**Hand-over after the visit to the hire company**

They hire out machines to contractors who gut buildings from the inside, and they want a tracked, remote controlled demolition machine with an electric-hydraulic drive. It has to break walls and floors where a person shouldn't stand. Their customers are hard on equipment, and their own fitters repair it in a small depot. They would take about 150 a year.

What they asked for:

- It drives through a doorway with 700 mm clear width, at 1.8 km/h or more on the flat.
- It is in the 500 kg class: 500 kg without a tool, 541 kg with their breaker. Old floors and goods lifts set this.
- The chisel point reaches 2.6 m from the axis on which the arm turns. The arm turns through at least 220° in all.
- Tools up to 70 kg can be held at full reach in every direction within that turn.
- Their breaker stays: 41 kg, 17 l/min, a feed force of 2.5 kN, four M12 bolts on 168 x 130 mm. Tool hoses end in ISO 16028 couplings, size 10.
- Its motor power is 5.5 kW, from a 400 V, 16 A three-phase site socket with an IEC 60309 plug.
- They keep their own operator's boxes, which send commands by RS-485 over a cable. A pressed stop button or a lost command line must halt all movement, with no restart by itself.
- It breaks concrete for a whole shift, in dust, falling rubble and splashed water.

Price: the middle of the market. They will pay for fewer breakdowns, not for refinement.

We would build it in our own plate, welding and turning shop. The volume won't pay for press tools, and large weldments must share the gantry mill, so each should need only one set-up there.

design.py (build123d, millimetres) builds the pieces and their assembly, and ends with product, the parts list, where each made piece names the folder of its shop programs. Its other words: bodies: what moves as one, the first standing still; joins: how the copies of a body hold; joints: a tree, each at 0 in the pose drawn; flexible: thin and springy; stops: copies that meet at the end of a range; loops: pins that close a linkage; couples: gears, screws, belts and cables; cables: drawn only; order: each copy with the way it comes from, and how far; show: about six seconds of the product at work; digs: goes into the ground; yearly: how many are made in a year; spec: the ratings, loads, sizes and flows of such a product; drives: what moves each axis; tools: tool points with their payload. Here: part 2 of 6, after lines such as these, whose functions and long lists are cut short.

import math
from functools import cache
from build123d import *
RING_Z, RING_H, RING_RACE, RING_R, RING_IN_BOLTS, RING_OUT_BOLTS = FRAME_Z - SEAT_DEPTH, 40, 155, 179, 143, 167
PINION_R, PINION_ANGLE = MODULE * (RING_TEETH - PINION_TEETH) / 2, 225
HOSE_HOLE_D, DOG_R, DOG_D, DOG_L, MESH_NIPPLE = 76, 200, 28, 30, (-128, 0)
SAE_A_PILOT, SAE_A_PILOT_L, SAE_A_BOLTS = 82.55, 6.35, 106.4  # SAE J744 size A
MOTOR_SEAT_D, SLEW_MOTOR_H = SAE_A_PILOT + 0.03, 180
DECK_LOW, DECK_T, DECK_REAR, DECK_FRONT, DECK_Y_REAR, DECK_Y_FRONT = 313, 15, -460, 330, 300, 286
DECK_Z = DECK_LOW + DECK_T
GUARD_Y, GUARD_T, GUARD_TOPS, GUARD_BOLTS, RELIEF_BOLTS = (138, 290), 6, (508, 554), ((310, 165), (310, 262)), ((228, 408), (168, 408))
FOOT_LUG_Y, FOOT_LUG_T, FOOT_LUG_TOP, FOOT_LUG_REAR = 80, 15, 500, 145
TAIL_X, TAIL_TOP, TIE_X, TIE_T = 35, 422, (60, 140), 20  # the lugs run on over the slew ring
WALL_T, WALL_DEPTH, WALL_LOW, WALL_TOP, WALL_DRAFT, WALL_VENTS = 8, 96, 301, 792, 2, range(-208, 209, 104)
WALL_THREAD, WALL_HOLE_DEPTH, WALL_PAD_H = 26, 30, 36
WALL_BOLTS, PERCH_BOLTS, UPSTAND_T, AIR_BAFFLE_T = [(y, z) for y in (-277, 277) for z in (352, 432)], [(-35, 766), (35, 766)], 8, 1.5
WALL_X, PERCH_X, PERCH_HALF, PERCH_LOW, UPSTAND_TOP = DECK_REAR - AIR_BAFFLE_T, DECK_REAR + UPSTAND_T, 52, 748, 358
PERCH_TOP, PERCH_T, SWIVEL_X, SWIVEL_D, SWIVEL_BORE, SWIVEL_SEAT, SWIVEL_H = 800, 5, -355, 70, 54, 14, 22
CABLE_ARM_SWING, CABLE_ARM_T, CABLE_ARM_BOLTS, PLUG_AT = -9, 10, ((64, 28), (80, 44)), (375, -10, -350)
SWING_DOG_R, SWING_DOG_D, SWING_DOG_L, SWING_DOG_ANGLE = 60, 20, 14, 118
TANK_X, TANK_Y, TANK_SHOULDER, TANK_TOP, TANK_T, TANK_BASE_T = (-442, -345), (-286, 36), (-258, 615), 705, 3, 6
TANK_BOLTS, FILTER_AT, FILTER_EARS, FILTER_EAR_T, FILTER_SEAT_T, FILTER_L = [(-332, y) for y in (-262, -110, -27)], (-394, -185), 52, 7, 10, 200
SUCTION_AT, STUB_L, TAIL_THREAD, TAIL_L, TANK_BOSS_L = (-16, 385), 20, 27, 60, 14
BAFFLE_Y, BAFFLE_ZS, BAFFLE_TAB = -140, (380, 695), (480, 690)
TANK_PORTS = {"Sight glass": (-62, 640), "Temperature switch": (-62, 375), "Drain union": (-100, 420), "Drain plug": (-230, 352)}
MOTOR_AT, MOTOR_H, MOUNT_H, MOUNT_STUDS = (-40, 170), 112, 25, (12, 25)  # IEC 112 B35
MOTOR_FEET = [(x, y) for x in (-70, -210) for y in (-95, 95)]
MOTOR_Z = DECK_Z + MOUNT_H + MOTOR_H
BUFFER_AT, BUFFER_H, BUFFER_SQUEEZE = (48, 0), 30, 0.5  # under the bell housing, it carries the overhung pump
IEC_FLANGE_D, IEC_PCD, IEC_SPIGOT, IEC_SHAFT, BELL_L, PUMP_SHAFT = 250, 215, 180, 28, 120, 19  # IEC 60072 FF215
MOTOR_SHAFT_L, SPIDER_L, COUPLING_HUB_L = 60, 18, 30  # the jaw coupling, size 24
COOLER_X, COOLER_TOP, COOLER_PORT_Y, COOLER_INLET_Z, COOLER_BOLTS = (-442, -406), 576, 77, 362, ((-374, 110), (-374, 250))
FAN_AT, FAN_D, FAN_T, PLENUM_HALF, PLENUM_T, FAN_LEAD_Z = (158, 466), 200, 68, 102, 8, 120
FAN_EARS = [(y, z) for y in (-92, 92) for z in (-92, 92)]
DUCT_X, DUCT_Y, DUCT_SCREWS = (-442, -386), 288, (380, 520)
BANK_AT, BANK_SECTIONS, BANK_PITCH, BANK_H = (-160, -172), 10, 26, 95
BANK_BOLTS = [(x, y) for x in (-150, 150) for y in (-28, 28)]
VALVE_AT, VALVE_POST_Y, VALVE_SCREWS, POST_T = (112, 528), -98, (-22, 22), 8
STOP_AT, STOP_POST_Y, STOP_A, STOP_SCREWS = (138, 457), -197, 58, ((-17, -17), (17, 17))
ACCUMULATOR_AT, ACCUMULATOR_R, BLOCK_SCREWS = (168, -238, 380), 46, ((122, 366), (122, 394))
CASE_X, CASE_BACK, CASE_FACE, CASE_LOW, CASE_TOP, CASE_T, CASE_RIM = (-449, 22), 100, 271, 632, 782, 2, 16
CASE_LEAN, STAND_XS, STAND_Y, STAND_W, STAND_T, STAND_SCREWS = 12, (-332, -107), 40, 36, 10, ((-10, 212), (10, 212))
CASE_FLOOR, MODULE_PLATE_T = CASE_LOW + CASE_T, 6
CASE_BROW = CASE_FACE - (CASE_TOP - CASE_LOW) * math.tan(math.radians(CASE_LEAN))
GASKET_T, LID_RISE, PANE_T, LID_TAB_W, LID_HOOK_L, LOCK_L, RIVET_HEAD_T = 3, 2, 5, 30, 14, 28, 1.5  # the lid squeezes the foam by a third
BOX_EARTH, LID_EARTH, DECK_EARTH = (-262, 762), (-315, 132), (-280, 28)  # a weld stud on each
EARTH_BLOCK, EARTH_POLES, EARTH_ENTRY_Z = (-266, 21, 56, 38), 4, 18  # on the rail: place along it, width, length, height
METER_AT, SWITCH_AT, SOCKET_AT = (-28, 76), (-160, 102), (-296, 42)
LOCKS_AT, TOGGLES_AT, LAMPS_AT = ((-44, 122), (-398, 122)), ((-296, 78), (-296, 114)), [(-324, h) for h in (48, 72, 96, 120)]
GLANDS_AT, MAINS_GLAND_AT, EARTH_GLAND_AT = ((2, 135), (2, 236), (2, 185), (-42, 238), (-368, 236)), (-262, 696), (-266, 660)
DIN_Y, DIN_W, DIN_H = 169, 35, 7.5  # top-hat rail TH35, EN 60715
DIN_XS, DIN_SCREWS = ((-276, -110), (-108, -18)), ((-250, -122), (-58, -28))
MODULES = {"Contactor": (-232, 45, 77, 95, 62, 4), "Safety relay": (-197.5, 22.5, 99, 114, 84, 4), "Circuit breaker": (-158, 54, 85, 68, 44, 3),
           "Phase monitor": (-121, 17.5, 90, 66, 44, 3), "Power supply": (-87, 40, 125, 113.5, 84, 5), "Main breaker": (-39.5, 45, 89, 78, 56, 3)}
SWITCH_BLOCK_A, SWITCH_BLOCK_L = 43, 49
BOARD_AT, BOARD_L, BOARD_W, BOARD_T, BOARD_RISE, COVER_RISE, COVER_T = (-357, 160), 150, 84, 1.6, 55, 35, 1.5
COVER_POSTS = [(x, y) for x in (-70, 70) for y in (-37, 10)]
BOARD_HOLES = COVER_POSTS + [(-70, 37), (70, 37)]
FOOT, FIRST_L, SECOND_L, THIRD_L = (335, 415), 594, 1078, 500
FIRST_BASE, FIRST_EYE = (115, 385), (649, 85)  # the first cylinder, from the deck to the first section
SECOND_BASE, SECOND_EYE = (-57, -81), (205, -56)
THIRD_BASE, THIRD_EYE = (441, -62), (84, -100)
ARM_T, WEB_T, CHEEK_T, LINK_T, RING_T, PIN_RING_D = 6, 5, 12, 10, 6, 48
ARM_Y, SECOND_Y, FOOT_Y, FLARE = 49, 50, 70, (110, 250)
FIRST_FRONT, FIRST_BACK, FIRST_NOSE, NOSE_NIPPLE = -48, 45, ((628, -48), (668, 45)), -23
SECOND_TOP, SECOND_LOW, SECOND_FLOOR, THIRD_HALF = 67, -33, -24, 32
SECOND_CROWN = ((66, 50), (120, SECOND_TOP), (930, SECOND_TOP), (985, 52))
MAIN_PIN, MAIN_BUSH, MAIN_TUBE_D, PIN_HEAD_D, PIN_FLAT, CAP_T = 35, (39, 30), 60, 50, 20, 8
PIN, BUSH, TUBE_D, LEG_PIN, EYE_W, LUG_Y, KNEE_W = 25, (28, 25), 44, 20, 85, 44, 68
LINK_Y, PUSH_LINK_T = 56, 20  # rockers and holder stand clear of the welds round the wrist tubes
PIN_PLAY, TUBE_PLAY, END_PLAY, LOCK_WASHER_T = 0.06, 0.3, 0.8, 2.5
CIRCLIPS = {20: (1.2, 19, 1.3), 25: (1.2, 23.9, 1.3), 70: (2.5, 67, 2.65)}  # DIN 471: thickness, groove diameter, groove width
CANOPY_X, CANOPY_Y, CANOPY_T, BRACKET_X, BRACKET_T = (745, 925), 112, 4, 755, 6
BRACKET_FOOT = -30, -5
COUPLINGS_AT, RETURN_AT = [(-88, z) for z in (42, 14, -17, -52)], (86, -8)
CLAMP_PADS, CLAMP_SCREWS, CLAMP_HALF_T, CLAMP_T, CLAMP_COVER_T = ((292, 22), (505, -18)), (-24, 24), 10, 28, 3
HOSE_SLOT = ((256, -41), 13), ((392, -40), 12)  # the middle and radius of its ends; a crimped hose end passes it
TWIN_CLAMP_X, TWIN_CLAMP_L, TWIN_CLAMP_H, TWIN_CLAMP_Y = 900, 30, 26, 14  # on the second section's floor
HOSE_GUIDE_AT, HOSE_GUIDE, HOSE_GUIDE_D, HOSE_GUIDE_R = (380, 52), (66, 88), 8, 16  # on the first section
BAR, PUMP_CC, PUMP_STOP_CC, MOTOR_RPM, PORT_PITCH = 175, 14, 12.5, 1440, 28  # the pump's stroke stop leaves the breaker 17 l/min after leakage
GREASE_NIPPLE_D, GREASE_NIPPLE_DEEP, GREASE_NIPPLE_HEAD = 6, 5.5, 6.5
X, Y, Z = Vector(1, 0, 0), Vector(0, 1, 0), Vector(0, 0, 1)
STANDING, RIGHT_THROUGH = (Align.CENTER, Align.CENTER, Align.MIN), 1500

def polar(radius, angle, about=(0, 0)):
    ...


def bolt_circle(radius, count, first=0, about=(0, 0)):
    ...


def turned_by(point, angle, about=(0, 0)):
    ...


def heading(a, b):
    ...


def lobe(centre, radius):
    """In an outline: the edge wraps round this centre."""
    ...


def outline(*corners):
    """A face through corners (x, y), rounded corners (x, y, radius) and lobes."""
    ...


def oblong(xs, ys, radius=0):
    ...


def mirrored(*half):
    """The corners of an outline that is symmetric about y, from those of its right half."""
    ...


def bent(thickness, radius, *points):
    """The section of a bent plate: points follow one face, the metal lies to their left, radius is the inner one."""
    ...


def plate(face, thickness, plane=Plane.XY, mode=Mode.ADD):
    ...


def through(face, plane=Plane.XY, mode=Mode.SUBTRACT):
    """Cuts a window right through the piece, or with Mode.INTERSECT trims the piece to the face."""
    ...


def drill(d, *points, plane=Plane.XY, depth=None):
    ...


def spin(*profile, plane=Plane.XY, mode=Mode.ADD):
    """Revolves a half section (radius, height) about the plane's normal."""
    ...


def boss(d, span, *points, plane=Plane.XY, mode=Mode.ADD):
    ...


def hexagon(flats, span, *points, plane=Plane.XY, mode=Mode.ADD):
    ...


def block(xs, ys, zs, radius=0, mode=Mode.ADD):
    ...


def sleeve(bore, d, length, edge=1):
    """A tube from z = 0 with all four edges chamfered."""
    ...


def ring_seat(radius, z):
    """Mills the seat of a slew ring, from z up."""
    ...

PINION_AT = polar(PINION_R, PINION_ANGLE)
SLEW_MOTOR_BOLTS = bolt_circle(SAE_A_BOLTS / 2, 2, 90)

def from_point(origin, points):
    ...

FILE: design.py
def deck_blank():
    notch = FOOT_LUG_Y - 2
    half = (DECK_Y_REAR, DECK_REAR), (DECK_Y_FRONT, DECK_FRONT, 3), (notch, DECK_FRONT), (notch, 255, 15)
    with BuildPart() as deck:
        plate(outline(*[(c[1], c[0], *c[2:]) for c in mirrored(*half)]), DECK_T)
        drill(HOSE_HOLE_D, (0, 0))
        drill(MOTOR_SEAT_D, PINION_AT)
        drill(12, *[turned_by(p, PINION_ANGLE, PINION_AT) for p in SLEW_MOTOR_BOLTS])
        drill(11, *bolt_circle(RING_OUT_BOLTS, 12, 15))
        drill(10, *[(x, hand * y) for x, y in GUARD_BOLTS for hand in (-1, 1)], *from_point(MOTOR_AT, [*MOTOR_FEET, BUFFER_AT]))
        drill(8, *from_point(BANK_AT, BANK_BOLTS), *TANK_BOLTS, *COOLER_BOLTS)
        drill(6, MESH_NIPPLE)
        for xs, ys in (((-428, -358), (-262, 14)), ((-345, -195), (108, 232))):
            through(oblong(xs, ys, 25))  # air for the tank and the motor
        for ys in ((-262, -178), (178, 262)):
            through(oblong((190, 282), ys, 30))  # dirt falls out here
    return deck.part


@cache
def make_deck_plate():
    with BuildPart() as deck:
        add(deck_blank())
        ring_seat(RING_R, 0)
    return deck.part


@cache
def make_deck_rim():
    with BuildPart() as rim:
        plate(outline((0, 0), (630, 0), (630, 3), (560, 17, 30), (0, 17)), ARM_T)
    return rim.part


@cache
def make_foot_lug():
    with BuildPart() as lug:
        plate(outline((TAIL_X, DECK_Z), (DECK_FRONT, DECK_Z), (386, 362, 25), (386, 455, 20), (342, FOOT_LUG_TOP, 10), (FOOT_LUG_REAR, FOOT_LUG_TOP, 5),
                      (FOOT_LUG_REAR, TAIL_TOP, 20), (100, TAIL_TOP, 25), (TAIL_X, DECK_Z + 10)), FOOT_LUG_T)
        drill(MAIN_PIN, FOOT)
        drill(40, FIRST_BASE)  # the cylinder's pin goes in here
    return lug.part


@cache
def make_lug_tie():
    with BuildPart() as tie:  # joins a cylinder lug to its foot lug
        plate(oblong(TIE_X, (0, FOOT_LUG_Y - LUG_Y - CHEEK_T)), TIE_T)
    return tie.part


@cache
def make_lug_flange():
    with BuildPart() as flange:
        plate(outline((165, 0), (335, 0), (335, FOOT_LUG_T + 3, 3), (260, 34, 40), (165, 34, 5)), ARM_T)
    return flange.part


@cache
def make_cylinder_lug():
    with BuildPart() as lug:
        plate(outline((FIRST_BASE[0] - 55, DECK_Z), (FIRST_BASE[0] + 27, DECK_Z), lobe(FIRST_BASE, 27)), CHEEK_T)
        drill(PIN, FIRST_BASE)
    return lug.part


@cache
def make_wall_upstand():
    left = (292, DECK_Z), (292, 452, 6), (262, 452, 6), (262, UPSTAND_TOP, 20)
    post = (PERCH_HALF, UPSTAND_TOP, 20), (PERCH_HALF, WALL_TOP, 6), (-PERCH_HALF, WALL_TOP, 6), (-PERCH_HALF, PERCH_LOW, 10), (0, 700, 30), (0, UPSTAND_TOP, 20)
    right = (-215, UPSTAND_TOP, 30), (-258, 400, 40), (-264, 452, 6), (-292, 452, 6), (-292, DECK_Z)
    with BuildPart() as upstand:  # two ears hold the rear wall's foot, and a post its top
        plate(outline(*left, *post, *right), UPSTAND_T)
        drill(13.5, *WALL_BOLTS, *PERCH_BOLTS)
    return upstand.part


@cache
def make_wall_web():
    stand = STAND_XS[0] - STAND_W / 2
    with BuildPart() as web:  # braces the post against the deck and the rear box stand, so that the wall can back into a sill
        plate(outline((PERCH_X, DECK_Z), (stand, DECK_Z), (stand, 600), (PERCH_X + 8, PERCH_LOW - 4, 4), (PERCH_X, PERCH_LOW - 4)), UPSTAND_T)
    return web.part


@cache
def make_box_stand():
    with BuildPart() as stand:
        plate(bent(STAND_T, 16, (250, CASE_LOW), (STAND_Y, CASE_LOW), (STAND_Y, DECK_Z)), STAND_W, Plane.YZ.offset(-STAND_W / 2))
        drill(6, *STAND_SCREWS)
    return stand.part


@cache
def make_stand_rib():
    back, front = STAND_Y - 30, STAND_Y + STAND_T
    with BuildPart() as rib:  # keeps the control box from swaying at the breaker's rate
        plate(outline((back, DECK_Z), (front, DECK_Z), (front, 565, 40), (110, CASE_LOW - 26, 40), (200, CASE_LOW - 12), (200, CASE_LOW - 2), (front, CASE_LOW - 2, 20), (back, 555, 60)), POST_T)
    return rib.part


@cache
def make_valve_post():
    with BuildPart() as post:
        plate(outline((60, DECK_Z), (140, DECK_Z), (140, 565, 8), (84, 565, 8)), POST_T)
        drill(9, *[(VALVE_AT[0], VALVE_AT[1] + dz) for dz in VALVE_SCREWS])
    return post.part


@cache
def make_stop_post():
    with BuildPart() as post:
        plate(outline((100, DECK_Z), (172, DECK_Z), (172, 492, 6), (100, 492, 6)), POST_T)
        drill(8, *BLOCK_SCREWS)
        drill(4, *from_point(STOP_AT, STOP_SCREWS))
    return post.part


def front_guard(bolts):
    (inner, outer), (low, high) = GUARD_Y, GUARD_TOPS
    with BuildPart() as guard:
        plate(outline((inner, DECK_LOW, 4), (outer, DECK_LOW, 4), (outer, high, 10), (inner, low, 10)), GUARD_T)
        through(outline((203, 494, 3), (258, 494, 3), (258, 516), (265, 518, 3), (265, 535, 3), (203, 516, 3)))  # hook slot for the hood
        drill(20, (inner + 17, 478))
        drill(8.5, (262, 444), (205, 444))
        if bolts:
            drill(9, *bolts)
    return guard.part


@cache
def make_right_guard():
    return front_guard(RELIEF_BOLTS)


@cache
def make_left_guard():
    return front_guard(())


@cache
def make_guard_foot():
    with BuildPart() as foot:
        plate(outline((DECK_FRONT, GUARD_Y[0] + 8), (DECK_FRONT, GUARD_Y[1] - 10), (292, GUARD_Y[1] - 10, 6), (292, GUARD_Y[0] + 8, 6)), GUARD_T)
        drill(11, *GUARD_BOLTS)
    return foot.part


@cache
def make_guard_bar():
    with BuildPart() as bar:
        boss(12, (0, 85))
    return bar.part


# Rear wall: z points rearward from its rim, x is across the deck and y is the height

def wall_body(inset):
    """The faceted outside of the rear wall, or with an inset its hollow."""
    lean = math.tan(math.radians(WALL_DRAFT))
    facets = [((0, WALL_LOW, 0), (0, -1, lean)), ((0, WALL_TOP, 0), (0, 1, lean)), ((0, 0, WALL_DEPTH), (0, 0, 1)),
              ((0, 635, WALL_DEPTH), (0, 1, 3.1)), ((0, 335, WALL_DEPTH), (0, -1, 1))]
    for hand in (-1, 1):
        facets += [((hand * DECK_Y_REAR, 0, 0), (hand, 0, lean)), ((hand * DECK_Y_REAR, 615, 0), (hand, 0.35, lean)), ((hand * 255, 0, WALL_DEPTH), (hand, 0, 1.1))]
    with BuildPart() as body:
        block((-400, 400), (200, 900), (0, 200))
        for point, out in facets:
            split(bisect_by=Plane(point, z_dir=out).offset(-inset), keep=Keep.BOTTOM)
        fillet([e for e in body.edges() if e.center().Z > 1], 16 - inset)
    return body.part


def wall_casting():
    pads = [(oblong(sorted((x - math.copysign(16, x), 1.2 * x)), (y - 16, y + 16), 14), WALL_PAD_H) for x, y in WALL_BOLTS]
    pads += [(oblong((x - 16, x + 16), (y - 16, y + 60), 14), WALL_DEPTH) for x, y in PERCH_BOLTS]
    with BuildPart() as hollow:
        add(wall_body(WALL_T))
        for pad, height in pads:  # for the bolts
            plate(pad, height, mode=Mode.SUBTRACT)
    with BuildPart() as wall:
        add(wall_body(0))
        add(hollow.part, mode=Mode.SUBTRACT)
        for x in WALL_VENTS:  # the cooler's air comes in through the underside
            plate(oblong((x - 46, x + 46), (12, 80), 12), 30, Plane.XZ.offset(-WALL_LOW - 30), Mode.SUBTRACT)
    return wall.part


WALL_SOCKET_D, WALL_SOCKETS = 22, ((36, 535), (36, 600))  # depth and height of the holes for the hood's catches


@cache
def make_rear_wall():
    with BuildPart() as wall:
        add(wall_casting())
        drill(12, *WALL_BOLTS, *PERCH_BOLTS, depth=WALL_HOLE_DEPTH)
        drill(WALL_SOCKET_D, *[(z, depth) for depth, z in WALL_SOCKETS], plane=Plane.YZ)
    return wall.part


@cache
def make_air_baffle():
    edge = DECK_Y_REAR - 2
    with BuildPart() as baffle:  # closes the wall's hollow, so that the fan draws only outside air
        plate(outline(*mirrored((edge, WALL_LOW + 2, 14), (edge, 615, 14), (edge - 61, WALL_TOP - 2, 14))), AIR_BAFFLE_T)
        drill(13.5, *WALL_BOLTS, *PERCH_BOLTS)
        drill(FAN_D + 3, FAN_AT)
    return baffle.part


# Cable arm

@cache
def make_cable_perch():
    half, lip, brow, lean = 68, PERCH_TOP - 30, (-268, PERCH_TOP), -62
    with BuildPart() as perch:
        plate(bent(PERCH_T, 6, (half, lip), (half, PERCH_TOP), (-half, PERCH_TOP), (-half, lip)), 148, Plane.YZ.offset(PERCH_X + 25))
        plate(bent(PERCH_T, 6, polar(36, lean, brow), brow, (PERCH_X, PERCH_TOP), (PERCH_X, PERCH_LOW)), 2 * PERCH_HALF, Plane.XZ.offset(-PERCH_HALF))
        drill(SWIVEL_BORE, (SWIVEL_X, 0))
        drill(13.5, *PERCH_BOLTS, plane=Plane.YZ.offset(PERCH_X), depth=10)
        x, z = polar(24, lean, brow)
        drill(9, (0, 0), plane=Plane((x, 0, z), Y, X.rotate(Axis.Y, -90 - lean)), depth=10)  # for the hood
    return perch.part


@cache
def make_perch_gusset():
    x, z, leg, relief = PERCH_X + PERCH_T, PERCH_TOP - PERCH_T, 46, 8
    with BuildPart() as gusset:
        plate(outline((x, z - leg), (x + 6, z - leg), (x + leg + 6, z - 6), (x + leg + 6, z), (x + relief, z), (x, z - relief)), ARM_T)
    return gusset.part


@cache
def make_swivel_post():
    (_, groove, width), bore, journal = CIRCLIPS[SWIVEL_D], SWIVEL_BORE / 2, SWIVEL_D / 2 - 0.1
    clip = SWIVEL_SEAT + SWIVEL_H + 0.3
    top = clip + 7
    with BuildPart() as post:
        spin((bore, 0), (44, 0), (44, SWIVEL_SEAT), (journal, SWIVEL_SEAT), (journal, clip), (groove / 2, clip), (groove / 2, clip + width), (journal, clip + width),
             (journal, top - 1), (journal - 1, top), (bore + 2, top), (bore, top - 2))
    return post.part


@cache
def make_swivel_ring():
    with BuildPart() as ring:
        sleeve(SWIVEL_D + 0.2, 92, SWIVEL_H)
    return ring.part


@cache
def make_swivel_lug():
    with BuildPart() as lug:  # its heel meets the swing dogs
        plate(outline((46, 4), (72, 4, 6), lobe(CABLE_ARM_BOLTS[1], 13), (46, SWIVEL_SEAT + SWIVEL_H - 1)), CABLE_ARM_T)
        drill(8.5, *CABLE_ARM_BOLTS)
    return lug.part


@cache
def make_cable_arm():
    with BuildPart() as arm:  # from the swivel's axis and the top of its perch
        plate(outline((50, SWING_DOG_L + 2, 8), (85, SWING_DOG_L + 2, 10), (150, 85, 60), (240, 170, 15), (282, 176, 8), (280, 200, 8), (226, 198, 20), (125, 104, 60),
                      (76, 60, 15), (50, 40, 8)), CABLE_ARM_T)
        drill(8.5, *CABLE_ARM_BOLTS, (142, 98), (222, 175))  # the upper two are for the cable's ties
    return arm.part


@cache
def make_cable_arm_drop():
    with BuildPart() as drop:
        plate(outline((250, 196, 5), (276, 197, 5), (290, -3, 5), (266, -5, 5)), ARM_T)
        drill(8.5, (271, 80), (276, 16))
    return drop.part


# Oil tank

TANK_FLOOR = DECK_Z + TANK_BASE_T
TANK_EDGE = (TANK_Y[1], TANK_TOP), (TANK_SHOULDER[0], TANK_TOP), (TANK_Y[0], TANK_SHOULDER[1]), (TANK_Y[0], TANK_FLOOR)
FILTER_BOLTS = bolt_circle(FILTER_EARS, 2, 57)


@cache
def make_tank_base():
    with BuildPart() as base:
        plate(oblong((TANK_X[0], TANK_X[1] + 25), TANK_Y, 2), TANK_BASE_T)
        drill(9, *TANK_BOLTS)
    return base.part


@cache
def make_tank_shell():
    with BuildPart() as shell:
        plate(bent(TANK_T, 4, *TANK_EDGE), TANK_X[1] - TANK_X[0] - 2 * TANK_T, Plane.YZ.offset(TANK_X[0] + TANK_T))
        drill(62, FILTER_AT)
    return shell.part


@cache
def make_tank_end():
    with BuildPart() as end:
        plate(oblong((TANK_X[0] + TANK_T, TANK_X[1] - TANK_T), (TANK_FLOOR, TANK_TOP - TANK_T)), TANK_T)
    return end.part


@cache
def make_tank_back():
    with BuildPart() as back:
        plate(outline((TANK_Y[1], TANK_FLOOR), TANK_EDGE[0], (*TANK_EDGE[1], 7), (*TANK_EDGE[2], 7), TANK_EDGE[3]), TANK_T)
    return back.part


@cache
def make_tank_front():
    lip = (-100, TANK_TOP), (-112, TANK_TOP + 32, 6), (-232, TANK_TOP + 32, 6)  # shields the filter
    with BuildPart() as front:
        plate(outline((TANK_Y[1], TANK_FLOOR), TANK_EDGE[0], *lip, (*TANK_EDGE[1], 7), (*TANK_EDGE[2], 7), TANK_EDGE[3]), TANK_T)
        drill(25, SUCTION_AT)
        drill(18, *TANK_PORTS.values())
        through(oblong((BAFFLE_Y - TANK_T - 0.2, BAFFLE_Y + 0.2), (BAFFLE_TAB[0] - 0.2, BAFFLE_TAB[1] + 0.2)))
    return front.part


@cache
def make_tank_baffle():
    (rear, front), (low, high), (start, end) = (TANK_X[0] + TANK_T, TANK_X[1] - TANK_T), BAFFLE_ZS, BAFFLE_TAB
    proud = TANK_X[1] + 2
    with BuildPart() as baffle:  # parts the returning oil from the suction side; its tab is welded through the front, and shows as a seam
        plate(outline((rear, low), (front, low), (front, start), (proud, start), (proud, end), (front, end), (front, high), (rear, high)), TANK_T)
    return baffle.part


@cache
def make_filter_seat():
    with BuildPart() as seat:
        plate(oblong((-41, 41), (-FILTER_EARS - 6, FILTER_EARS + 6), 12), FILTER_SEAT_T)
        drill(62, (0, 0))
        drill(8, *FILTER_BOLTS)
    return seat.part


@cache
def make_suction_stub():
    with BuildPart() as stub:  # M27 x 2, ISO 9974
        boss(42, (0, STUB_L))
        chamfer(stub.edges().filter_by(GeomType.CIRCLE), 1)
        drill(TAIL_THREAD, (0, 0))
    return stub.part


@cache
def make_hose_tail():
    with BuildPart() as tail:  # with the end of the suction hose on it
        spin((0, -16), (TAIL_THREAD / 2, -16), (TAIL_THREAD / 2, 0), (16, 0), (16, 12), (17, 12), (17, TAIL_L), (0, TAIL_L))
        hexagon(32, (0, 10))
        for z in (16, 37):
            boss(38, (z, z + 18))
            boss(9, (-14, 14), (21, z + 9), plane=Plane.XZ)  # the clamp's screw
        drill(20, (0, 0))
    return tail.part


@cache
def make_tank_boss():
    with BuildPart() as port:  # M16 x 1.5
        boss(30, (0, TANK_BOSS_L))
        chamfer(port.edges().filter_by(GeomType.CIRCLE), 1)
        drill(16, (0, 0))
    return port.part


@cache
def make_return_filter():
    with BuildPart() as unit:
        spin((0, -FILTER_L), (29, -FILTER_L, 8), (29, 0), (39, 0), (39, 46), (43, 46), (43, 56, 3), (0, 58))
        plate(outline(lobe(FILTER_BOLTS[0], 11), lobe((-3, 2), 34), lobe(FILTER_BOLTS[1], 11), lobe((3, -2), 34)), FILTER_EAR_T)
        hexagon(22, (56, 66))
        hexagon(10, (36, 44), (0, 22), plane=Plane.XZ)  # plug of the gauge port
        hexagon(24, (-52, -34), (0, 28), plane=Plane.XZ)  # inlet, G 1/2
        drill(9, *FILTER_BOLTS)
    return unit.part


@cache
def make_sight_glass():
    with BuildPart() as glass:
        boss(16, (-10, 0))
        hexagon(22, (0, 8))
        boss(14, (6, 8), mode=Mode.SUBTRACT)
    return glass.part


@cache
def make_temperature_switch():
    with BuildPart() as switch:
        spin((0, -35), (5, -35, 2), (5, -10), (8, -10), (8, 0), (9, 0), (9, 24), (0, 24))
        hexagon(22, (0, 8))
    return switch.part


@cache
def make_drain_union():
    with BuildPart() as union:  # for the pump's leak oil
        spin((0, -10), (8, -10), (8, 0), (7, 0), (7, 24), (0, 24))
        hexagon(22, (0, 8))
        drill(8, (0, 0))
    return union.part


@cache
def make_drain_plug():
    with BuildPart() as plug:
        spin((0, -10), (8, -10), (8, 0), (11, 0), (11, 3), (0, 3))
        hexagon(17, (3, 9))
    return plug.part


# Power pack: x along the shaft from the motor's flange, z up from the shaft

IEC_BOLTS = bolt_circle(IEC_PCD / 2, 4, 45)
PUMP_BOLTS = bolt_circle(SAE_A_BOLTS / 2, 2)
MOTOR_GLAND, PUMP_SHAFT_END = (-160, 74, 116), MOTOR_SHAFT_L + SPIDER_L
PUMP_ELBOW = Plane((BELL_L + 133, -22, 120), Z, (-X).rotate(Axis.Z, 22))
PUMP_INLET = PUMP_ELBOW.offset(42)


@cache
def make_motor_housing():
    fins = [Rot(a, 0, 0) * Pos(-178, 0, 97) for a in range(0, 360, 8) if 44 < a < 136 or 224 < a < 316]
    with BuildPart() as motor:
        spin((0, -332), (106, -332, 16), (106, -282), (88, -282), (88, -70), (78, -66), (70, -14), (IEC_FLANGE_D / 2, -14), (IEC_FLANGE_D / 2, 0),
             (IEC_SPIGOT / 2, 0), (IEC_SPIGOT / 2, 4), (0, 4), plane=Plane.YZ)
        with Locations(*fins):
            Box(200, 4, 22)
        for a in range(0, 360, 90):
            for lean in (-16, 16):
                plate(outline((-70, 60), (-13, 60), (-13, 120), (-70, 90)), 5, Plane.XZ.rotated((a + lean, 0, 0)).offset(-2.5))  # ribs behind the flange
        for hand in (-1, 1):
            plate(outline((hand * 55, -60), (hand * 70, -MOTOR_H), (hand * 110, -MOTOR_H), (hand * 110, 12 - MOTOR_H), (hand * 82, 12 - MOTOR_H), (hand * 74, -44)), 176, Plane.YZ.offset(-228))
        block((-278, -78), (-76, 76), (80, 86), 8)  # ledge
        for y in range(-40, 41, 16):
            block((-278, -249), (y - 2, y + 2), (84, 102))  # short fins behind the terminal box
        boss(16, (-92, -68), *bolt_circle(90, 4, 45), plane=Plane.YZ)  # the end shield's lugs and their screws
        hexagon(10, (-68, -64), *bolt_circle(90, 4, 45), plane=Plane.YZ)
        block((-250, -110), (-52, 52), (70, 148), 10)  # terminal box
        block((-253, -107), (-55, 55), (148, 157), 12)
        hexagon(24, (-60, -52), (MOTOR_GLAND[0], MOTOR_GLAND[2]), plane=Plane.XZ)  # its elbow gland
        boss(20, (-MOTOR_GLAND[1] - 10, -60), (MOTOR_GLAND[0], MOTOR_GLAND[2]), plane=Plane.XZ)
        boss(19, (MOTOR_GLAND[0], MOTOR_GLAND[0] + 18), MOTOR_GLAND[1:], plane=Plane.YZ)
        hexagon(22, (MOTOR_GLAND[0] + 18, MOTOR_GLAND[0] + 28), MOTOR_GLAND[1:], plane=Plane.YZ)
        for x, d in ((-200, 25), (-228, 16)):
            boss(d, (-53, -51), (x, MOTOR_GLAND[2]), plane=Plane.XZ, mode=Mode.SUBTRACT)  # knock-outs
        drill(12, *MOTOR_FEET, plane=Plane.XY.offset(-MOTOR_H), depth=14)
        drill(14.5, *IEC_BOLTS, plane=Plane.YZ, depth=15)
        with Locations(*[Plane.YZ.location * Pos(*p, -332) for r, n in ((38, 8), (60, 14), (80, 18)) for p in bolt_circle(r, n)]):
            Hole(7, 10)  # fan grille
        for d, span in ((30.1, (-250, 4)), (97, (-231, -109))):
            boss(d, span, plane=Plane.YZ, mode=Mode.SUBTRACT)
    return motor.part


@cache
def make_motor_shaft():
    with BuildPart() as shaft:
        spin((0, -249.8), (15, -249.8), (15, -230), (48, -230), (48, -110), (15, -110), (15, 5), (IEC_SHAFT / 2, 5), (IEC_SHAFT / 2, MOTOR_SHAFT_L - 1), (IEC_SHAFT / 2 - 1, MOTOR_SHAFT_L),
             (0, MOTOR_SHAFT_L), plane=Plane.YZ)
        block((10, 55), (-4, 4), (8, 17))  # its key
    return shaft.part


@cache
def make_bell_housing():
    with BuildPart() as bell:
        spin((IEC_SPIGOT / 2 + 0.05, 0), (IEC_FLANGE_D / 2, 0), (IEC_FLANGE_D / 2, 16), (99, 16, 2), (96, BELL_L, 8), (SAE_A_PILOT / 2 + 0.05, BELL_L),
             (SAE_A_PILOT / 2 + 0.05, BELL_L - 16), (88, BELL_L - 16, 6), plane=Plane.YZ)
        boss(44, (DECK_Z + BUFFER_H - BUFFER_SQUEEZE - MOTOR_Z, -91), BUFFER_AT)  # pad
        drill(12, *IEC_BOLTS, plane=Plane.YZ, depth=17)
        drill(10, *PUMP_BOLTS, plane=Plane.YZ.offset(BELL_L), depth=17)
    return bell.part


@cache
def make_jaw_coupling():
    motor, pump = (MOTOR_SHAFT_L - COUPLING_HUB_L, MOTOR_SHAFT_L), (PUMP_SHAFT_END, PUMP_SHAFT_END + COUPLING_HUB_L)
    with BuildPart() as coupling:
        spin((IEC_SHAFT / 2, motor[0]), (28, motor[0]), (28, motor[1]), (26, motor[1]), (26, pump[0]), (28, pump[0]), (28, pump[1]), (PUMP_SHAFT / 2, pump[1]),
             (PUMP_SHAFT / 2, pump[0]), (0, pump[0]), (0, motor[1]), (IEC_SHAFT / 2, motor[1]), plane=Plane.YZ)
        block(motor, (-4, 4), (0, 17.3), mode=Mode.SUBTRACT)
        block(pump, (-3, 3), (0, 12.3), mode=Mode.SUBTRACT)
    return coupling.part

@cache
def make_pump_housing():
    with BuildPart() as pump:
        boss(SAE_A_PILOT, (-SAE_A_PILOT_L, 0), plane=Plane.YZ.offset(BELL_L))
        plate(outline(lobe(PUMP_BOLTS[0], 13), lobe((0, 5), 42), lobe(PUMP_BOLTS[1], 13), lobe((0, -5), 42)), 14, Plane.YZ.offset(BELL_L))
        boss(78, (14, 40), plane=Plane.YZ.offset(BELL_L))
        plate(oblong((-42, 42), (-55, 55), 16), 80, Plane.YZ.offset(BELL_L + 32))
        plate(oblong((-50, 50), (-58, 58), 12), 42, Plane.YZ.offset(BELL_L + 112))  # port plate
        block((BELL_L + 40, BELL_L + 108), (5, 45), (50, 78), 4)  # load-sensing regulator with the torque limiter
        hexagon(17, (BELL_L + 26, BELL_L + 40), (16, 66), (35, 66), plane=Plane.YZ)
        spin((0, 58), (20, 58), (20, PUMP_ELBOW.origin.Z + 21, 8), (0, PUMP_ELBOW.origin.Z + 21), plane=Plane(origin=(PUMP_ELBOW.origin.X, PUMP_ELBOW.origin.Y, 0)))  # suction elbow
        hexagon(41, (62, 76), (PUMP_ELBOW.origin.X, PUMP_ELBOW.origin.Y))
        boss(37, (0, 42), plane=PUMP_ELBOW)
        drill(TAIL_THREAD, (0, 0), plane=PUMP_INLET, depth=20)
        hexagon(24, (58, 76), (BELL_L + 133, 28))  # pressure port, G 1/2
        hexagon(19, (-54, -42), (BELL_L + 80, -15), plane=Plane.XZ)  # drain port
        drill(11, *PUMP_BOLTS, plane=Plane.YZ.offset(BELL_L), depth=15)
        boss(PUMP_SHAFT + 0.1, (-SAE_A_PILOT_L, 100), plane=Plane.YZ.offset(BELL_L), mode=Mode.SUBTRACT)
    return pump.part


@cache
def make_pump_shaft():
    with BuildPart() as shaft:
        boss(PUMP_SHAFT, (PUMP_SHAFT_END, BELL_L + 99.8), plane=Plane.YZ)
        block((PUMP_SHAFT_END + 3, PUMP_SHAFT_END + 27), (-3, 3), (5, 12))  # its key
    return shaft.part


@cache
def make_motor_mount():
    with BuildPart() as mount:
        boss(40, (0, MOUNT_H))
        boss(10, (-MOUNT_STUDS[0], MOUNT_H + MOUNT_STUDS[1]))
    return mount.part


@cache
def make_pump_buffer():
    with BuildPart() as buffer:
        boss(40, (0, BUFFER_H))
        boss(10, (-MOUNT_STUDS[0], 0))
    return buffer.part


@cache
def make_oil_cooler():
    rear, front = COOLER_X
    with BuildPart() as cooler:
        block(COOLER_X, (FAN_AT[0] - PLENUM_HALF, DUCT_Y - 2), (DECK_Z, COOLER_TOP))
        block((front, front + 44), (95, 265), (DECK_Z, DECK_Z + 5))
        for k in range(-7, 7):
            through(Pos(*FAN_AT) * oblong((14 * k + 1.5, 14 * k + 12.5), (-84, 84)), Plane.YZ)
        hexagon(27, (front, front + 14), (COOLER_PORT_Y, COOLER_INLET_Z), plane=Plane.YZ)  # oil ports, G 1/2
        hexagon(27, (COOLER_TOP, COOLER_TOP + 14), (sum(COOLER_X) / 2, COOLER_PORT_Y))
        drill(9, *COOLER_BOLTS)
        drill(6, *from_point(FAN_AT, FAN_EARS), plane=Plane.YZ.offset(rear), depth=12)
        drill(6, *[(sum(COOLER_X) / 2, z) for z in DUCT_SCREWS], plane=Plane.XZ.offset(2 - DUCT_Y), depth=12)
    return cooler.part


@cache
def make_cooler_fan():
    rim, inside = FAN_D / 2, PLENUM_HALF - 2
    with BuildPart() as fan:
        block((-PLENUM_HALF, PLENUM_HALF), (-PLENUM_HALF, PLENUM_HALF), (0, PLENUM_T), 6)
        block((-inside, inside), (-84, 84), (0, PLENUM_T - 2), mode=Mode.SUBTRACT)
        boss(FAN_D, (PLENUM_T, FAN_T))
        drill(FAN_D - 6, (0, 0))
        drill(6.6, *FAN_EARS)
        boss(70, (16, FAN_T))
        with PolarLocations(61, 5), Locations(Pos(0, 0, 38) * Rot(35, 0, 0)):
            Box(60, 54, 2)
        for radius in range(42, 92, 7):
            spin((radius - 1, FAN_T - 2), (radius + 1, FAN_T - 2), (radius + 1, FAN_T), (radius - 1, FAN_T))  # finger guard
        with Locations(Pos(0, 0, FAN_T - 4)), PolarLocations(65, 4):
            Box(66, 6, 4, align=STANDING)
        block((-20, 20), (rim - 1, FAN_LEAD_Z + 10), (0, 15), 3)  # terminal box
    return fan.part


@cache
def make_cooler_duct():
    with BuildPart() as duct:
        plate(bent(2, 3, (DUCT_Y, DECK_Z + 4), (DUCT_Y, 580), (255, 626), (160, 626)), DUCT_X[1] - DUCT_X[0], Plane.YZ.offset(DUCT_X[0]))
        drill(6.6, *[(sum(COOLER_X) / 2, z) for z in DUCT_SCREWS], plane=Plane.XZ)
    return duct.part


# Valves

BANK_XS = [BANK_PITCH * (k - (BANK_SECTIONS - 1) / 2) for k in range(BANK_SECTIONS)]
BANK_PORT_Y, BANK_PORT_Z, BANK_TANK_PORT, TOOL_VALVE_PORT = 16, BANK_H + 12, (26, 56), (-46, -41, 42)


@cache
def make_valve_bank():
    end = BANK_SECTIONS * BANK_PITCH / 2
    with BuildPart() as bank:
        block((-end, end), (-38, 38), (16, BANK_H - 4))
        for hand in (-1, 1):
            block(sorted((hand * end, hand * (end + 10))), (-42, 42), (0, BANK_H))
            block(sorted((hand * end, hand * (end + 30))), (-42, 42), (0, 10))
        with Locations(*[(x, 0, 14) for x in BANK_XS]):
            Box(BANK_PITCH - 2, 82, BANK_H - 14, align=STANDING)
        hexagon(17, (BANK_H, BANK_PORT_Z), *[(x, y) for x in BANK_XS for y in (-BANK_PORT_Y, BANK_PORT_Y)])  # working ports, G 1/4
        boss(21, (41, 62), *[(x, z) for x in BANK_XS for z in (32, 58)], plane=Plane.XZ)  # pilot coils
        hexagon(22, (end + 10, end + 22), (0, 73), (0, 39), plane=Plane.YZ)  # pressure and signal ports
        hexagon(27, (end + 10, end + 22), BANK_TANK_PORT, plane=Plane.YZ)  # G 1/2 into the tank gallery: the breaker's free return
        hexagon(27, (-end - 36, -end - 10), (0, 65), plane=Plane.YZ)  # return banjo
        boss(18, (-54, -42), (end + 1, 75), plane=Plane.XZ)  # plug of the valve harness
        drill(9, *BANK_BOLTS)
    return bank.part


@cache
def make_tool_valve():
    upright = Plane((0, 0, 42), X, Y)
    with BuildPart() as valve:  # z points to the right, y up
        spin((0, 0), (34, 0), (34, 10), (44, 20, 8), (44, 68), (50, 68), (50, 82, 2), (36, 82), (30, 90, 4), (0, 90))
        hexagon(10, (82, 87), *bolt_circle(43, 8, 22.5))
        hexagon(30, (90, 112))
        boss(24, (112, 136))  # its coil
        boss(42, (-52, 52), plane=upright)
        for span in ((-62, -52), (52, 62)):
            boss(58, span, plane=upright)
        hexagon(22, (-76, 76), plane=upright)
        hexagon(19, (-56, 56), (0, 42), plane=Plane.YZ)  # oil ports, G 3/8
        hexagon(17, (TOOL_VALVE_PORT[0], -15), TOOL_VALVE_PORT[1:], plane=Plane.YZ)  # G 1/4, from the bank's tool section
        drill(8, *[(0, dz) for dz in VALVE_SCREWS], depth=16)
    return valve.part


@cache
def make_accumulator_block():
    x, y, z = ACCUMULATOR_AT
    seat = STOP_POST_Y - POST_T
    with BuildPart() as unit:
        block((110, x), (seat - 50, seat), (z - 25, z + 25), 3)
        hexagon(19, (96, 110), (y, z), plane=Plane.YZ)
        drill(18, (y, z), plane=Plane.YZ.offset(x), depth=14)
        drill(9, *BLOCK_SCREWS, plane=Plane.XZ)
    return unit.part


@cache
def make_accumulator():
    with BuildPart() as unit:
        spin((0, -12), (9, -12), (9, 0), (14, 0), (14, 14), (ACCUMULATOR_R, 14, 31), (ACCUMULATOR_R, 110, 34), (11, 110), (11, 124, 2), (0, 124))
        hexagon(30, (0, 10))
    return unit.part


RELIEF_HALF, RELIEF_PORTS = 26, [(DECK_FRONT - 14, -RELIEF_BOLTS[1][0] - dy) for dy in (8, 38)]


@cache
def make_slew_relief_valve():
    (outer, z), (inner, _) = RELIEF_BOLTS
    with BuildPart() as valve:
        block((DECK_FRONT - 28, DECK_FRONT), (-outer - 12, 12 - inner), (z - RELIEF_HALF, z + RELIEF_HALF), 2)
        hexagon(19, (z + RELIEF_HALF, z + RELIEF_HALF + 12), *RELIEF_PORTS)  # oil ports, G 1/4
        hexagon(19, (DECK_FRONT - 38, DECK_FRONT - 28), *[(-inner, z + way * PORT_PITCH / 2) for way in (-1, 1)], plane=Plane.YZ)
        drill(8, *[(-y, z) for y, z in RELIEF_BOLTS], plane=Plane.YZ.offset(DECK_FRONT), depth=16)
    return valve.part


# Stop button

@cache
def make_stop_base():
    half = STOP_A / 2
    with BuildPart() as base:
        block((-half, half), (-half, half), (0, 24), 5)
        block((2.5 - half, half - 2.5), (2.5 - half, half - 2.5), (2.5, 24), 3, Mode.SUBTRACT)
        hexagon(15, (-half - 10, -half), (0, 12), plane=Plane.YZ)  # cable gland
        drill(4.5, *STOP_SCREWS)
    return base.part


@cache
def make_stop_lid():
    half = STOP_A / 2
    with BuildPart() as lid:
        block((-half, half), (-half, half), (24, 42), 5)
        fillet(lid.edges().group_by(Axis.Z)[-1], 3)
        block((2.5 - half, half - 2.5), (2.5 - half, half - 2.5), (24, 39), 3, Mode.SUBTRACT)
        boss(27, (42, 49))
        drill(5, *bolt_circle(half + 2, 4, 45), plane=Plane.XY.offset(42), depth=1.5)
        drill(18.1, (0, 0))
        for y in (-15, 0, 15):
            block((half - 1, half), (y - 5, y + 5), (27, 35), mode=Mode.SUBTRACT)  # finger grips
    return lid.part


@cache
def make_stop_head():
    with BuildPart() as head:
        spin((0, 14), (9, 14), (9, 53), (16, 53, 1), (16, 67, 5), (0, 68))
    return head.part


# Control box

FACE = Plane((0, CASE_FACE, CASE_LOW), -X, Y.rotate(Axis.X, CASE_LEAN))


def on_face(*points):
    return [(-x, up) for x, up in points]


@cache
def make_box_tray():
    rear, front = CASE_X
    with BuildPart() as tray:
        plate(bent(CASE_T, 2, (CASE_BACK + CASE_RIM, CASE_TOP), (CASE_BACK, CASE_TOP), (CASE_BACK, CASE_LOW), (CASE_FACE - 2.5, CASE_LOW)), front - rear - 2 * CASE_T, Plane.YZ.offset(rear + CASE_T))
        floor = dict(plane=Plane.XY.offset(CASE_LOW), depth=5)
        drill(6.6, *[(x + dx, y) for x in STAND_XS for dx, y in STAND_SCREWS], **floor)
        drill(20.5, *GLANDS_AT, **floor)
        drill(25.5, MAINS_GLAND_AT, plane=Plane.XZ)
        drill(20.5, EARTH_GLAND_AT, plane=Plane.XZ)
    return tray.part


@cache
def make_box_face():
    rear, front = CASE_X
    with BuildPart() as face:
        plate(bent(CASE_T, 2, (CASE_FACE, CASE_LOW), (CASE_BROW, CASE_TOP), (CASE_BROW - CASE_RIM, CASE_TOP)), front - rear - 2 * CASE_T, Plane.YZ.offset(rear + CASE_T))
        for d, points in ((40.5, [METER_AT]), (22.5, [SWITCH_AT]), (16.3, [SOCKET_AT]), (13, LOCKS_AT), (12.3, TOGGLES_AT), (8.2, LAMPS_AT)):
            drill(d, *on_face(*points), plane=FACE, depth=4)
    return face.part


@cache
def make_box_end():
    with BuildPart() as end:
        plate(outline((CASE_BACK, CASE_LOW, 4), (CASE_FACE, CASE_LOW), (CASE_BROW, CASE_TOP, 4), (CASE_BACK, CASE_TOP, 4)), CASE_T)
    return end.part


@cache
def make_box_rim():
    with BuildPart() as rim:
        plate(oblong((0, 8), (CASE_BACK + CASE_RIM, CASE_BROW - CASE_RIM)), CASE_T)
    return rim.part


@cache
def make_module_plate():
    with BuildPart() as base:
        plate(oblong((-436, DIN_XS[1][1]), (116, 204), 4), MODULE_PLATE_T)
        drill(3, *from_point(BOARD_AT, BOARD_HOLES))
        drill(4, *[(x, DIN_Y) for xs in DIN_SCREWS for x in xs])
    return base.part


def top_hat_rail(xs, screws):
    half, web = DIN_W / 2, 13.5
    with BuildPart() as rail:
        plate(outline(*mirrored((web, 0), (web, DIN_H - 1), (half, DIN_H - 1), (half, DIN_H), (web - 1, DIN_H), (web - 1, 1))), xs[1] - xs[0], Plane.YZ.offset(xs[0]))
        drill(4.5, *[(x, 0) for x in screws])
    return rail.part


@cache
def make_din_rail():
    return top_hat_rail(DIN_XS[0], DIN_SCREWS[0])


@cache
def make_short_din_rail():
    return top_hat_rail(DIN_XS[1], DIN_SCREWS[1])


LID_Z, KEEPER = CASE_TOP + LID_RISE, FACE.offset(RIVET_HEAD_T - LOCK_L)
KEEPER_Y = KEEPER.origin.Y - (LID_Z - KEEPER.origin.Z) * math.tan(math.radians(CASE_LEAN))


@cache
def make_box_lid():
    (rear, front), hook, keeper = CASE_X, (CASE_BACK + CASE_RIM + LID_RISE + CASE_T + 0.3, LID_Z), (KEEPER_Y, LID_Z)
    with BuildPart() as lid:  # a frame for the pane: two hooks go under the rear rim, and the locks take its two keepers
        plate(oblong(CASE_X, (CASE_BACK, CASE_BROW), 4), CASE_T, Plane.XY.offset(LID_Z))
        through(oblong((rear + 14, front - 14), (hook[0] - 7, keeper[0] + 4), 4))
        plate(oblong((LID_EARTH[0] - 15, LID_EARTH[0] + 15), (CASE_BACK + 4, LID_EARTH[1] + 12), 4), CASE_T, Plane.XY.offset(LID_Z))  # ear for the earth stud
        for x, _ in LOCKS_AT:
            tab = Plane.YZ.offset(x - LID_TAB_W / 2)
            plate(bent(CASE_T, 2, (hook[0] - 10, LID_Z), hook, polar(LID_HOOK_L, 225, hook)), LID_TAB_W, tab)
            plate(bent(CASE_T, 2, polar(46, CASE_LEAN - 90, keeper), keeper, (keeper[0] + 10, LID_Z)), LID_TAB_W, tab)
        drill(6.5, *on_face(*LOCKS_AT), plane=KEEPER, depth=4)
    return lid.part


@cache
def make_lid_pane():
    rear, front = CASE_X
    with BuildPart() as pane:
        plate(oblong((rear + 2, front - 2), (CASE_BACK + 2, CASE_BROW - 2), 4), PANE_T)
    return pane.part


@cache
def make_lid_gasket():
    rear, front = CASE_X
    with BuildPart() as gasket:
        plate(oblong((rear + 1, front - 1), (CASE_BACK + 2, CASE_BROW - 2), 3), GASKET_T)
        through(oblong((rear + 10, front - 10), (CASE_BACK + CASE_RIM, CASE_BROW - CASE_RIM)))
    return gasket.part


@cache
def make_rivet_nut():
    with BuildPart() as insert:
        spin((5, -14), (6.5, -14), (6.5, 0), (9.5, 0), (9.5, RIVET_HEAD_T), (5, RIVET_HEAD_T))
    return insert.part


@cache
def make_valve_driver_board():
    with BuildPart() as board:
        plate(oblong((-BOARD_L / 2, BOARD_L / 2), (-BOARD_W / 2, BOARD_W / 2)), BOARD_T)
        drill(3.2, *BOARD_HOLES)
    return board.part


@cache
def make_board_cover():
    half = BOARD_L / 2 + 5
    with BuildPart() as cover:
        plate(bent(COVER_T, 2, (half, -60), (half, COVER_T), (-half, COVER_T), (-half, -60)), 60, Plane.XZ.offset(-18))
        drill(3.4, *COVER_POSTS)
    return cover.part


def rail_claws(width):
    half = DIN_W / 2
    for hand in (-1, 1):
        claw = (half + 0.1, 0), (half + 1.6, 0), (half + 1.6, -4), (half + 0.6, -4), (half - 0.5, -1.1), (half + 0.1, -1.1)
        plate(outline(*[(hand * y, z) for y, z in claw]), width - 2, Plane.YZ.offset(1 - width / 2))


def pole_x(width, poles, pole):
    return width * ((pole + 0.5) / poles - 0.5)


def module(name):
    """A control module that stands on the top-hat rail, with a row of terminals at each end."""
    _, width, length, height, shoulder, poles = MODULES[name]
    across_rail = (-width / 2, width / 2)
    with BuildPart() as unit:
        block(across_rail, (-length / 2, length / 2), (0, shoulder), 1)
        block(across_rail, (20 - length / 2, length / 2 - 20), (shoulder, height - 3), 1)
        block((-width / 5, width / 5), (-5, 5), (height - 3, height))
        drill(4, *[(pole_x(width, poles, k), hand * (length / 2 - 8)) for k in range(poles) for hand in (-1, 1)], plane=Plane.XY.offset(shoulder), depth=5)
        rail_claws(width)
    return unit.part


@cache
def make_earth_terminals():
    _, width, length, height = EARTH_BLOCK
    xs = [pole_x(width, EARTH_POLES, k) for k in range(EARTH_POLES)]
    with BuildPart() as unit:
        plate(outline(*mirrored((length / 2, 0), (length / 2, height - 10), (length / 2 - 10, height))), width, Plane.YZ.offset(-width / 2))
        for hand in (-1, 1):
            drill(4, *[(x, EARTH_ENTRY_Z) for x in xs], plane=Plane.XZ.offset(hand * length / 2), depth=5)
            drill(3.5, *[(x, hand * 12) for x in xs], plane=Plane.XY.offset(height), depth=5)
        rail_claws(width)
    return unit.part


@cache
def make_contactor():
    return module("Contactor")


@cache
def make_safety_relay():
    return module("Safety relay")


@cache
def make_main_breaker():
    return module("Main breaker")


@cache
def make_circuit_breaker():
    return module("Circuit breaker")


@cache
def make_phase_monitor():
    return module("Phase monitor")


@cache
def make_power_supply():
    return module("Power supply")


@cache
def make_hour_meter():
    with BuildPart() as meter:
        spin((0, -32), (18, -32), (18, -14), (20, -14), (20, 0), (23, 0), (23, 5, 2), (19, 5), (19, 3), (0, 3))
        block((-13, 13), (0, 7), (2, 3), mode=Mode.SUBTRACT)
    return meter.part


@cache
def make_phase_switch():
    with BuildPart() as switch:
        block((-26, 26), (-26, 26), (0, 6), 6)
        block((-23, 23), (-23, 23), (5, 6), 4, Mode.SUBTRACT)
        spin((0, -14), (11, -14), (11, 0), (13, 0), (13, 14, 3), (0, 14))
        block((-3.5, 3.5), (-13, 17), (13, 24), 3)
    return switch.part


@cache
def make_switch_block():
    half = SWITCH_BLOCK_A / 2
    with BuildPart() as contacts:
        block((-half, half), (-half, half), (0, SWITCH_BLOCK_L), 5)
        drill(22, (0, 0), depth=14)
    return contacts.part


@cache
def make_control_socket():
    with BuildPart() as socket:
        spin((0, -18), (7, -18), (7, -12), (8, -12), (8, 0), (12, 0), (12, 3), (10, 3), (10, 12), (7.5, 12), (7.5, 5), (0, 5))
        boss(1, (5, 10), *bolt_circle(1.7, 3), *bolt_circle(4.6, 9, 20))
        block((-1, 1), (6.3, 8), (5, 12))
    return socket.part


@cache
def make_box_lock():
    with BuildPart() as lock:  # its point draws the lid's keeper down, and its shoulder keeps the lid's hooks under the rim
        spin((0, -LOCK_L - 10), (1, -LOCK_L - 10), (3, -LOCK_L - 5), (3, -LOCK_L), (5, -LOCK_L), (5, 0), (11, 0), (10, 4), (0, 4))
        block((-7, 7), (-1, 1), (2, 4), mode=Mode.SUBTRACT)
    return lock.part


@cache
def make_toggle_switch():
    with BuildPart() as toggle:
        spin((0, -24), (5.3, -24), (5.3, -12), (6, -12), (6, 0), (6, 8), (3, 12), (3.5, 24, 2), (0, 24))
        hexagon(15, (0, 4))
    return toggle.part


@cache
def make_pilot_lamp():
    with BuildPart() as lamp:
        spin((0, -12), (4, -12), (4, 0), (5.2, 0), (4.6, 3), (2.5, 3), (2.5, 5, 1.9), (0, 5))
    return lamp.part


def gland(d, cable):
    with BuildPart() as body:
        spin((0, -10), (d / 2, -10), (d / 2, 0), (d / 2 + 1, 0), (d / 2 + 1, 22, 3), (0, 22))
        hexagon(d + 4, (0, 5))
        drill(cable, (0, 0))
    return body.part


@cache
def make_cable_gland():
    return gland(20, 14)


@cache
def make_mains_gland():
    return gland(25, 17)


@cache
def make_mains_plug():
    with BuildPart() as plug:
        spin((0, 0), (13, 0), (15, -25), (28, -50, 15), (28, -88), (31, -88), (31, -94), (27, -94), (27, -128), (24, -128), (24, -94), (0, -94))
        boss(5, (-124, -94), *bolt_circle(13, 5))
    return plug.part


# First arm section: it leans back, so its front is its -z side

FLARE_LINE = (-120, FOOT_Y), (FLARE[0], FOOT_Y), (FLARE[1], ARM_Y), (720, ARM_Y)


def first_side(hand):
    line = [(x, hand * y) for x, y in FLARE_LINE]
    with BuildPart() as side:
        plate(bent(ARM_T, 8, *(line if hand < 0 else line[::-1])), 300, Plane.XY.offset(-150))
        through(outline(lobe((0, 0), FIRST_BACK), lobe(SECOND_BASE, 28), (90, FIRST_FRONT, 40), (*FIRST_NOSE[0], 13), (*FIRST_NOSE[1], 20), lobe(FIRST_EYE, 29),
                        (565, 84, 60), (420, FIRST_BACK, 150)), Plane.XZ, Mode.INTERSECT)
        drill(MAIN_TUBE_D + TUBE_PLAY, (0, 0), (FIRST_L, 0), plane=Plane.XZ)
        drill(PIN, FIRST_EYE, SECOND_BASE, plane=Plane.XZ)
    return side.part


@cache
def make_first_arm_right_side():
    return first_side(-1)


@cache
def make_first_arm_left_side():
    return first_side(1)


def between_first_sides(start, end):
    edge = [(start, FOOT_Y - ARM_T - 0.2), (FLARE[0] - 1, FOOT_Y - ARM_T - 0.2), (FLARE[1] - 1, ARM_Y - ARM_T), (end, ARM_Y - ARM_T)]
    return outline(*edge, *[(x, -y) for x, y in reversed(edge)])


@cache
def make_first_arm_front():
    with BuildPart() as front:
        plate(bent(WEB_T, 8, (-10, FIRST_FRONT), *FIRST_NOSE), 200, Plane.XZ.offset(-100))
        through(between_first_sides(-10, 700), mode=Mode.INTERSECT)
        x, z = polar(50, NOSE_NIPPLE, (FIRST_L, 0))
        drill(18, (0, 0), plane=Plane((x, 0, z), Y, X.rotate(Axis.Y, 90 - heading(*FIRST_NOSE))), depth=12)  # for the grease gun
    return front.part


@cache
def make_first_arm_back():
    with BuildPart() as back:
        plate(between_first_sides(22, 560), WEB_T)
    return back.part


@cache
def make_foot_rib():
    with BuildPart() as rib:
        plate(outline((185, FIRST_FRONT), (-45, FIRST_FRONT), lobe(SECOND_BASE, 28), (70, FIRST_FRONT - 24, 200), (185, FIRST_FRONT - 3)), FOOT_Y - ARM_T - LUG_Y)
        drill(PIN, SECOND_BASE)
    return rib.part


@cache
def make_hood_rest():
    with BuildPart() as rest:
        plate(bent(CANOPY_T, 5, (34, 0), (0, 0), (0, -45)), 55, Plane.YZ.offset(-27.5))
    return rest.part


@cache
def make_hose_guide():
    half, high = HOSE_GUIDE[0] / 2, HOSE_GUIDE[1] / 2
    with BuildPart() as guide:  # leads the hoses up the first section; its first leg is welded to the side plate
        with BuildLine() as bar:
            FilletPolyline((half, high - HOSE_GUIDE_R), (half, -high), (-half, -high), (-half, high), (half - HOSE_GUIDE_R / 2, high), radius=HOSE_GUIDE_R)
        with BuildSketch(Plane(bar.line @ 0, z_dir=bar.line % 0)):
            Circle(HOSE_GUIDE_D / 2)
        sweep()
    return guide.part


def arm_tube(bore, d, length):
    with BuildPart() as tube:  # the room between its two bushes holds the grease
        sleeve(bore, d, length)
        drill(GREASE_NIPPLE_D, (0, length / 2), plane=Plane.YZ.offset(d / 2), depth=d / 2 - 4)
    return tube.part


@cache
def make_foot_tube():
    return arm_tube(MAIN_BUSH[0], MAIN_TUBE_D, 2 * FOOT_LUG_Y - 1)


@cache
def make_joint_tube():
    return arm_tube(MAIN_BUSH[0], MAIN_TUBE_D, 2 * SECOND_Y - 1)


@cache
def make_wrist_tube():
    return arm_tube(BUSH[0], TUBE_D, 2 * LINK_Y - 1)


@cache
def make_pin_ring():
    with BuildPart() as ring:
        boss(PIN_RING_D, (0, RING_T))
        drill(PIN, (0, 0))
    return ring.part


@cache
def make_lock_tab():
    with BuildPart() as tab:  # bears on the flat of a pin's head
        plate(outline((PIN_FLAT + 0.5, -18), (PIN_FLAT + 22, -18, 8), (PIN_FLAT + 22, 18, 8), (PIN_FLAT + 0.5, 18)), RING_T)
        through(oblong((PIN_FLAT + 7, PIN_FLAT + 15), (-7, 7), 3))
    return tab.part


# Second arm section

def hose_slot(grow=0):
    return outline(*[lobe(centre, radius + grow) for centre, radius in HOSE_SLOT])


@cache
def make_second_arm_side():
    with BuildPart() as side:
        plate(outline(SECOND_CROWN[0], (66, 19), (199, -86, 25), (455, -93, 60), (515, -76, 60), (578, SECOND_LOW, 40), (932, SECOND_LOW), (985, 40),
                      SECOND_CROWN[3], (*SECOND_CROWN[2], 13), (*SECOND_CROWN[1], 13)), ARM_T)
        through(hose_slot())
        drill(PIN, SECOND_EYE, THIRD_BASE)
    return side.part


@cache
def make_second_arm_top():
    half = SECOND_Y - ARM_T
    with BuildPart() as top:
        plate(bent(WEB_T, 8, *SECOND_CROWN[::-1]), 2 * half, Plane.XZ.offset(-half))
    return top.part


@cache
def make_second_arm_floor():
    half = SECOND_Y - ARM_T
    with BuildPart() as floor:
        plate(oblong((135, 925), (-half, half)), WEB_T)
        through(oblong((270, 440), (-32, 32), 20))  # the tilt cylinder's hoses run inside
        drill(6.6, (TWIN_CLAMP_X, 0))
    return floor.part


@cache
def make_rear_cheek():
    with BuildPart() as cheek:
        plate(outline(lobe((0, 0), 45), (100, -39, 60), (218, -21, 5), (186, 20, 18), (226, 56, 4), (152, 62, 20), (126, 77, 15), (96, 75, 40)), CHEEK_T)
        drill(MAIN_PIN, (0, 0))
    return cheek.part


@cache
def make_fork_cheek():
    with BuildPart() as cheek:
        plate(outline(lobe((SECOND_L, 0), 38), (990, 56, 60), (935, 62, 40), (795, 58, 4), (832, 18, 18), (795, -24, 4), (900, -26, 60), (945, -37, 60)), CHEEK_T)
        drill(MAIN_PIN, (SECOND_L, 0))
    return cheek.part


@cache
def make_coupling_canopy():
    (rear, front), top, tabs = CANOPY_X, SECOND_TOP + CANOPY_T, (842, 888)
    with BuildPart() as canopy:
        edge = (rear, CANOPY_Y + 4, 6), (tabs[0] - 8, CANOPY_Y + 4, 3), (tabs[0] - 8, CANOPY_Y - 16), (tabs[1] + 8, CANOPY_Y - 16), (front, 55, 6)
        plate(outline(*edge, *[(c[0], -c[1], *c[2:]) for c in reversed(edge)]), CANOPY_T, Plane.XY.offset(SECOND_TOP))
        plate(bent(CANOPY_T, 5, (CANOPY_Y, top - 48), (CANOPY_Y, top), (-CANOPY_Y, top), (-CANOPY_Y, top - 48)), tabs[1] - tabs[0], Plane.YZ.offset(tabs[0]))
        drill(9, (sum(tabs) / 2, top - 34), plane=Plane.XZ)
        drill(9, (857, -82), (857, 82))
    return canopy.part


@cache
def make_coupling_bracket():
    with BuildPart() as bracket:
        plate(outline((-CANOPY_Y, SECOND_TOP), (-66, SECOND_TOP), (-66, -76, 4), (-CANOPY_Y, -76, 4)), BRACKET_T)
        plate(oblong((-66, -SECOND_Y), BRACKET_FOOT), BRACKET_T)
        drill(16.5, *COUPLINGS_AT)
    return bracket.part


@cache
def make_return_bracket():
    with BuildPart() as bracket:
        plate(outline((CANOPY_Y, SECOND_TOP), (62, SECOND_TOP), (66, BRACKET_FOOT[1]), (SECOND_Y, BRACKET_FOOT[1]), (SECOND_Y, BRACKET_FOOT[0]), (104, BRACKET_FOOT[0], 8)), BRACKET_T)
        drill(16.5, RETURN_AT)
    return bracket.part


@cache
def make_clamp_pad():
    with BuildPart() as pad:
        plate(oblong((-14, 14), (-38, 38), 3), CHEEK_T)
        drill(6, *[(0, y) for y in CLAMP_SCREWS])
    return pad.part


@cache
def make_hose_clamp():
    with BuildPart() as clamp:
        block((-14, 14), (-32, 32), (0, CLAMP_T), 4)
        drill(19, (0, CLAMP_T / 2), plane=Plane.YZ)
        drill(6.6, *[(0, y) for y in CLAMP_SCREWS])
    return clamp.part


@cache
def make_clamp_cover():
    with BuildPart() as cover:
        block((-14, 14), (-31, 31), (0, CLAMP_COVER_T), 3)
        drill(6.6, *[(0, y) for y in CLAMP_SCREWS])
    return cover.part
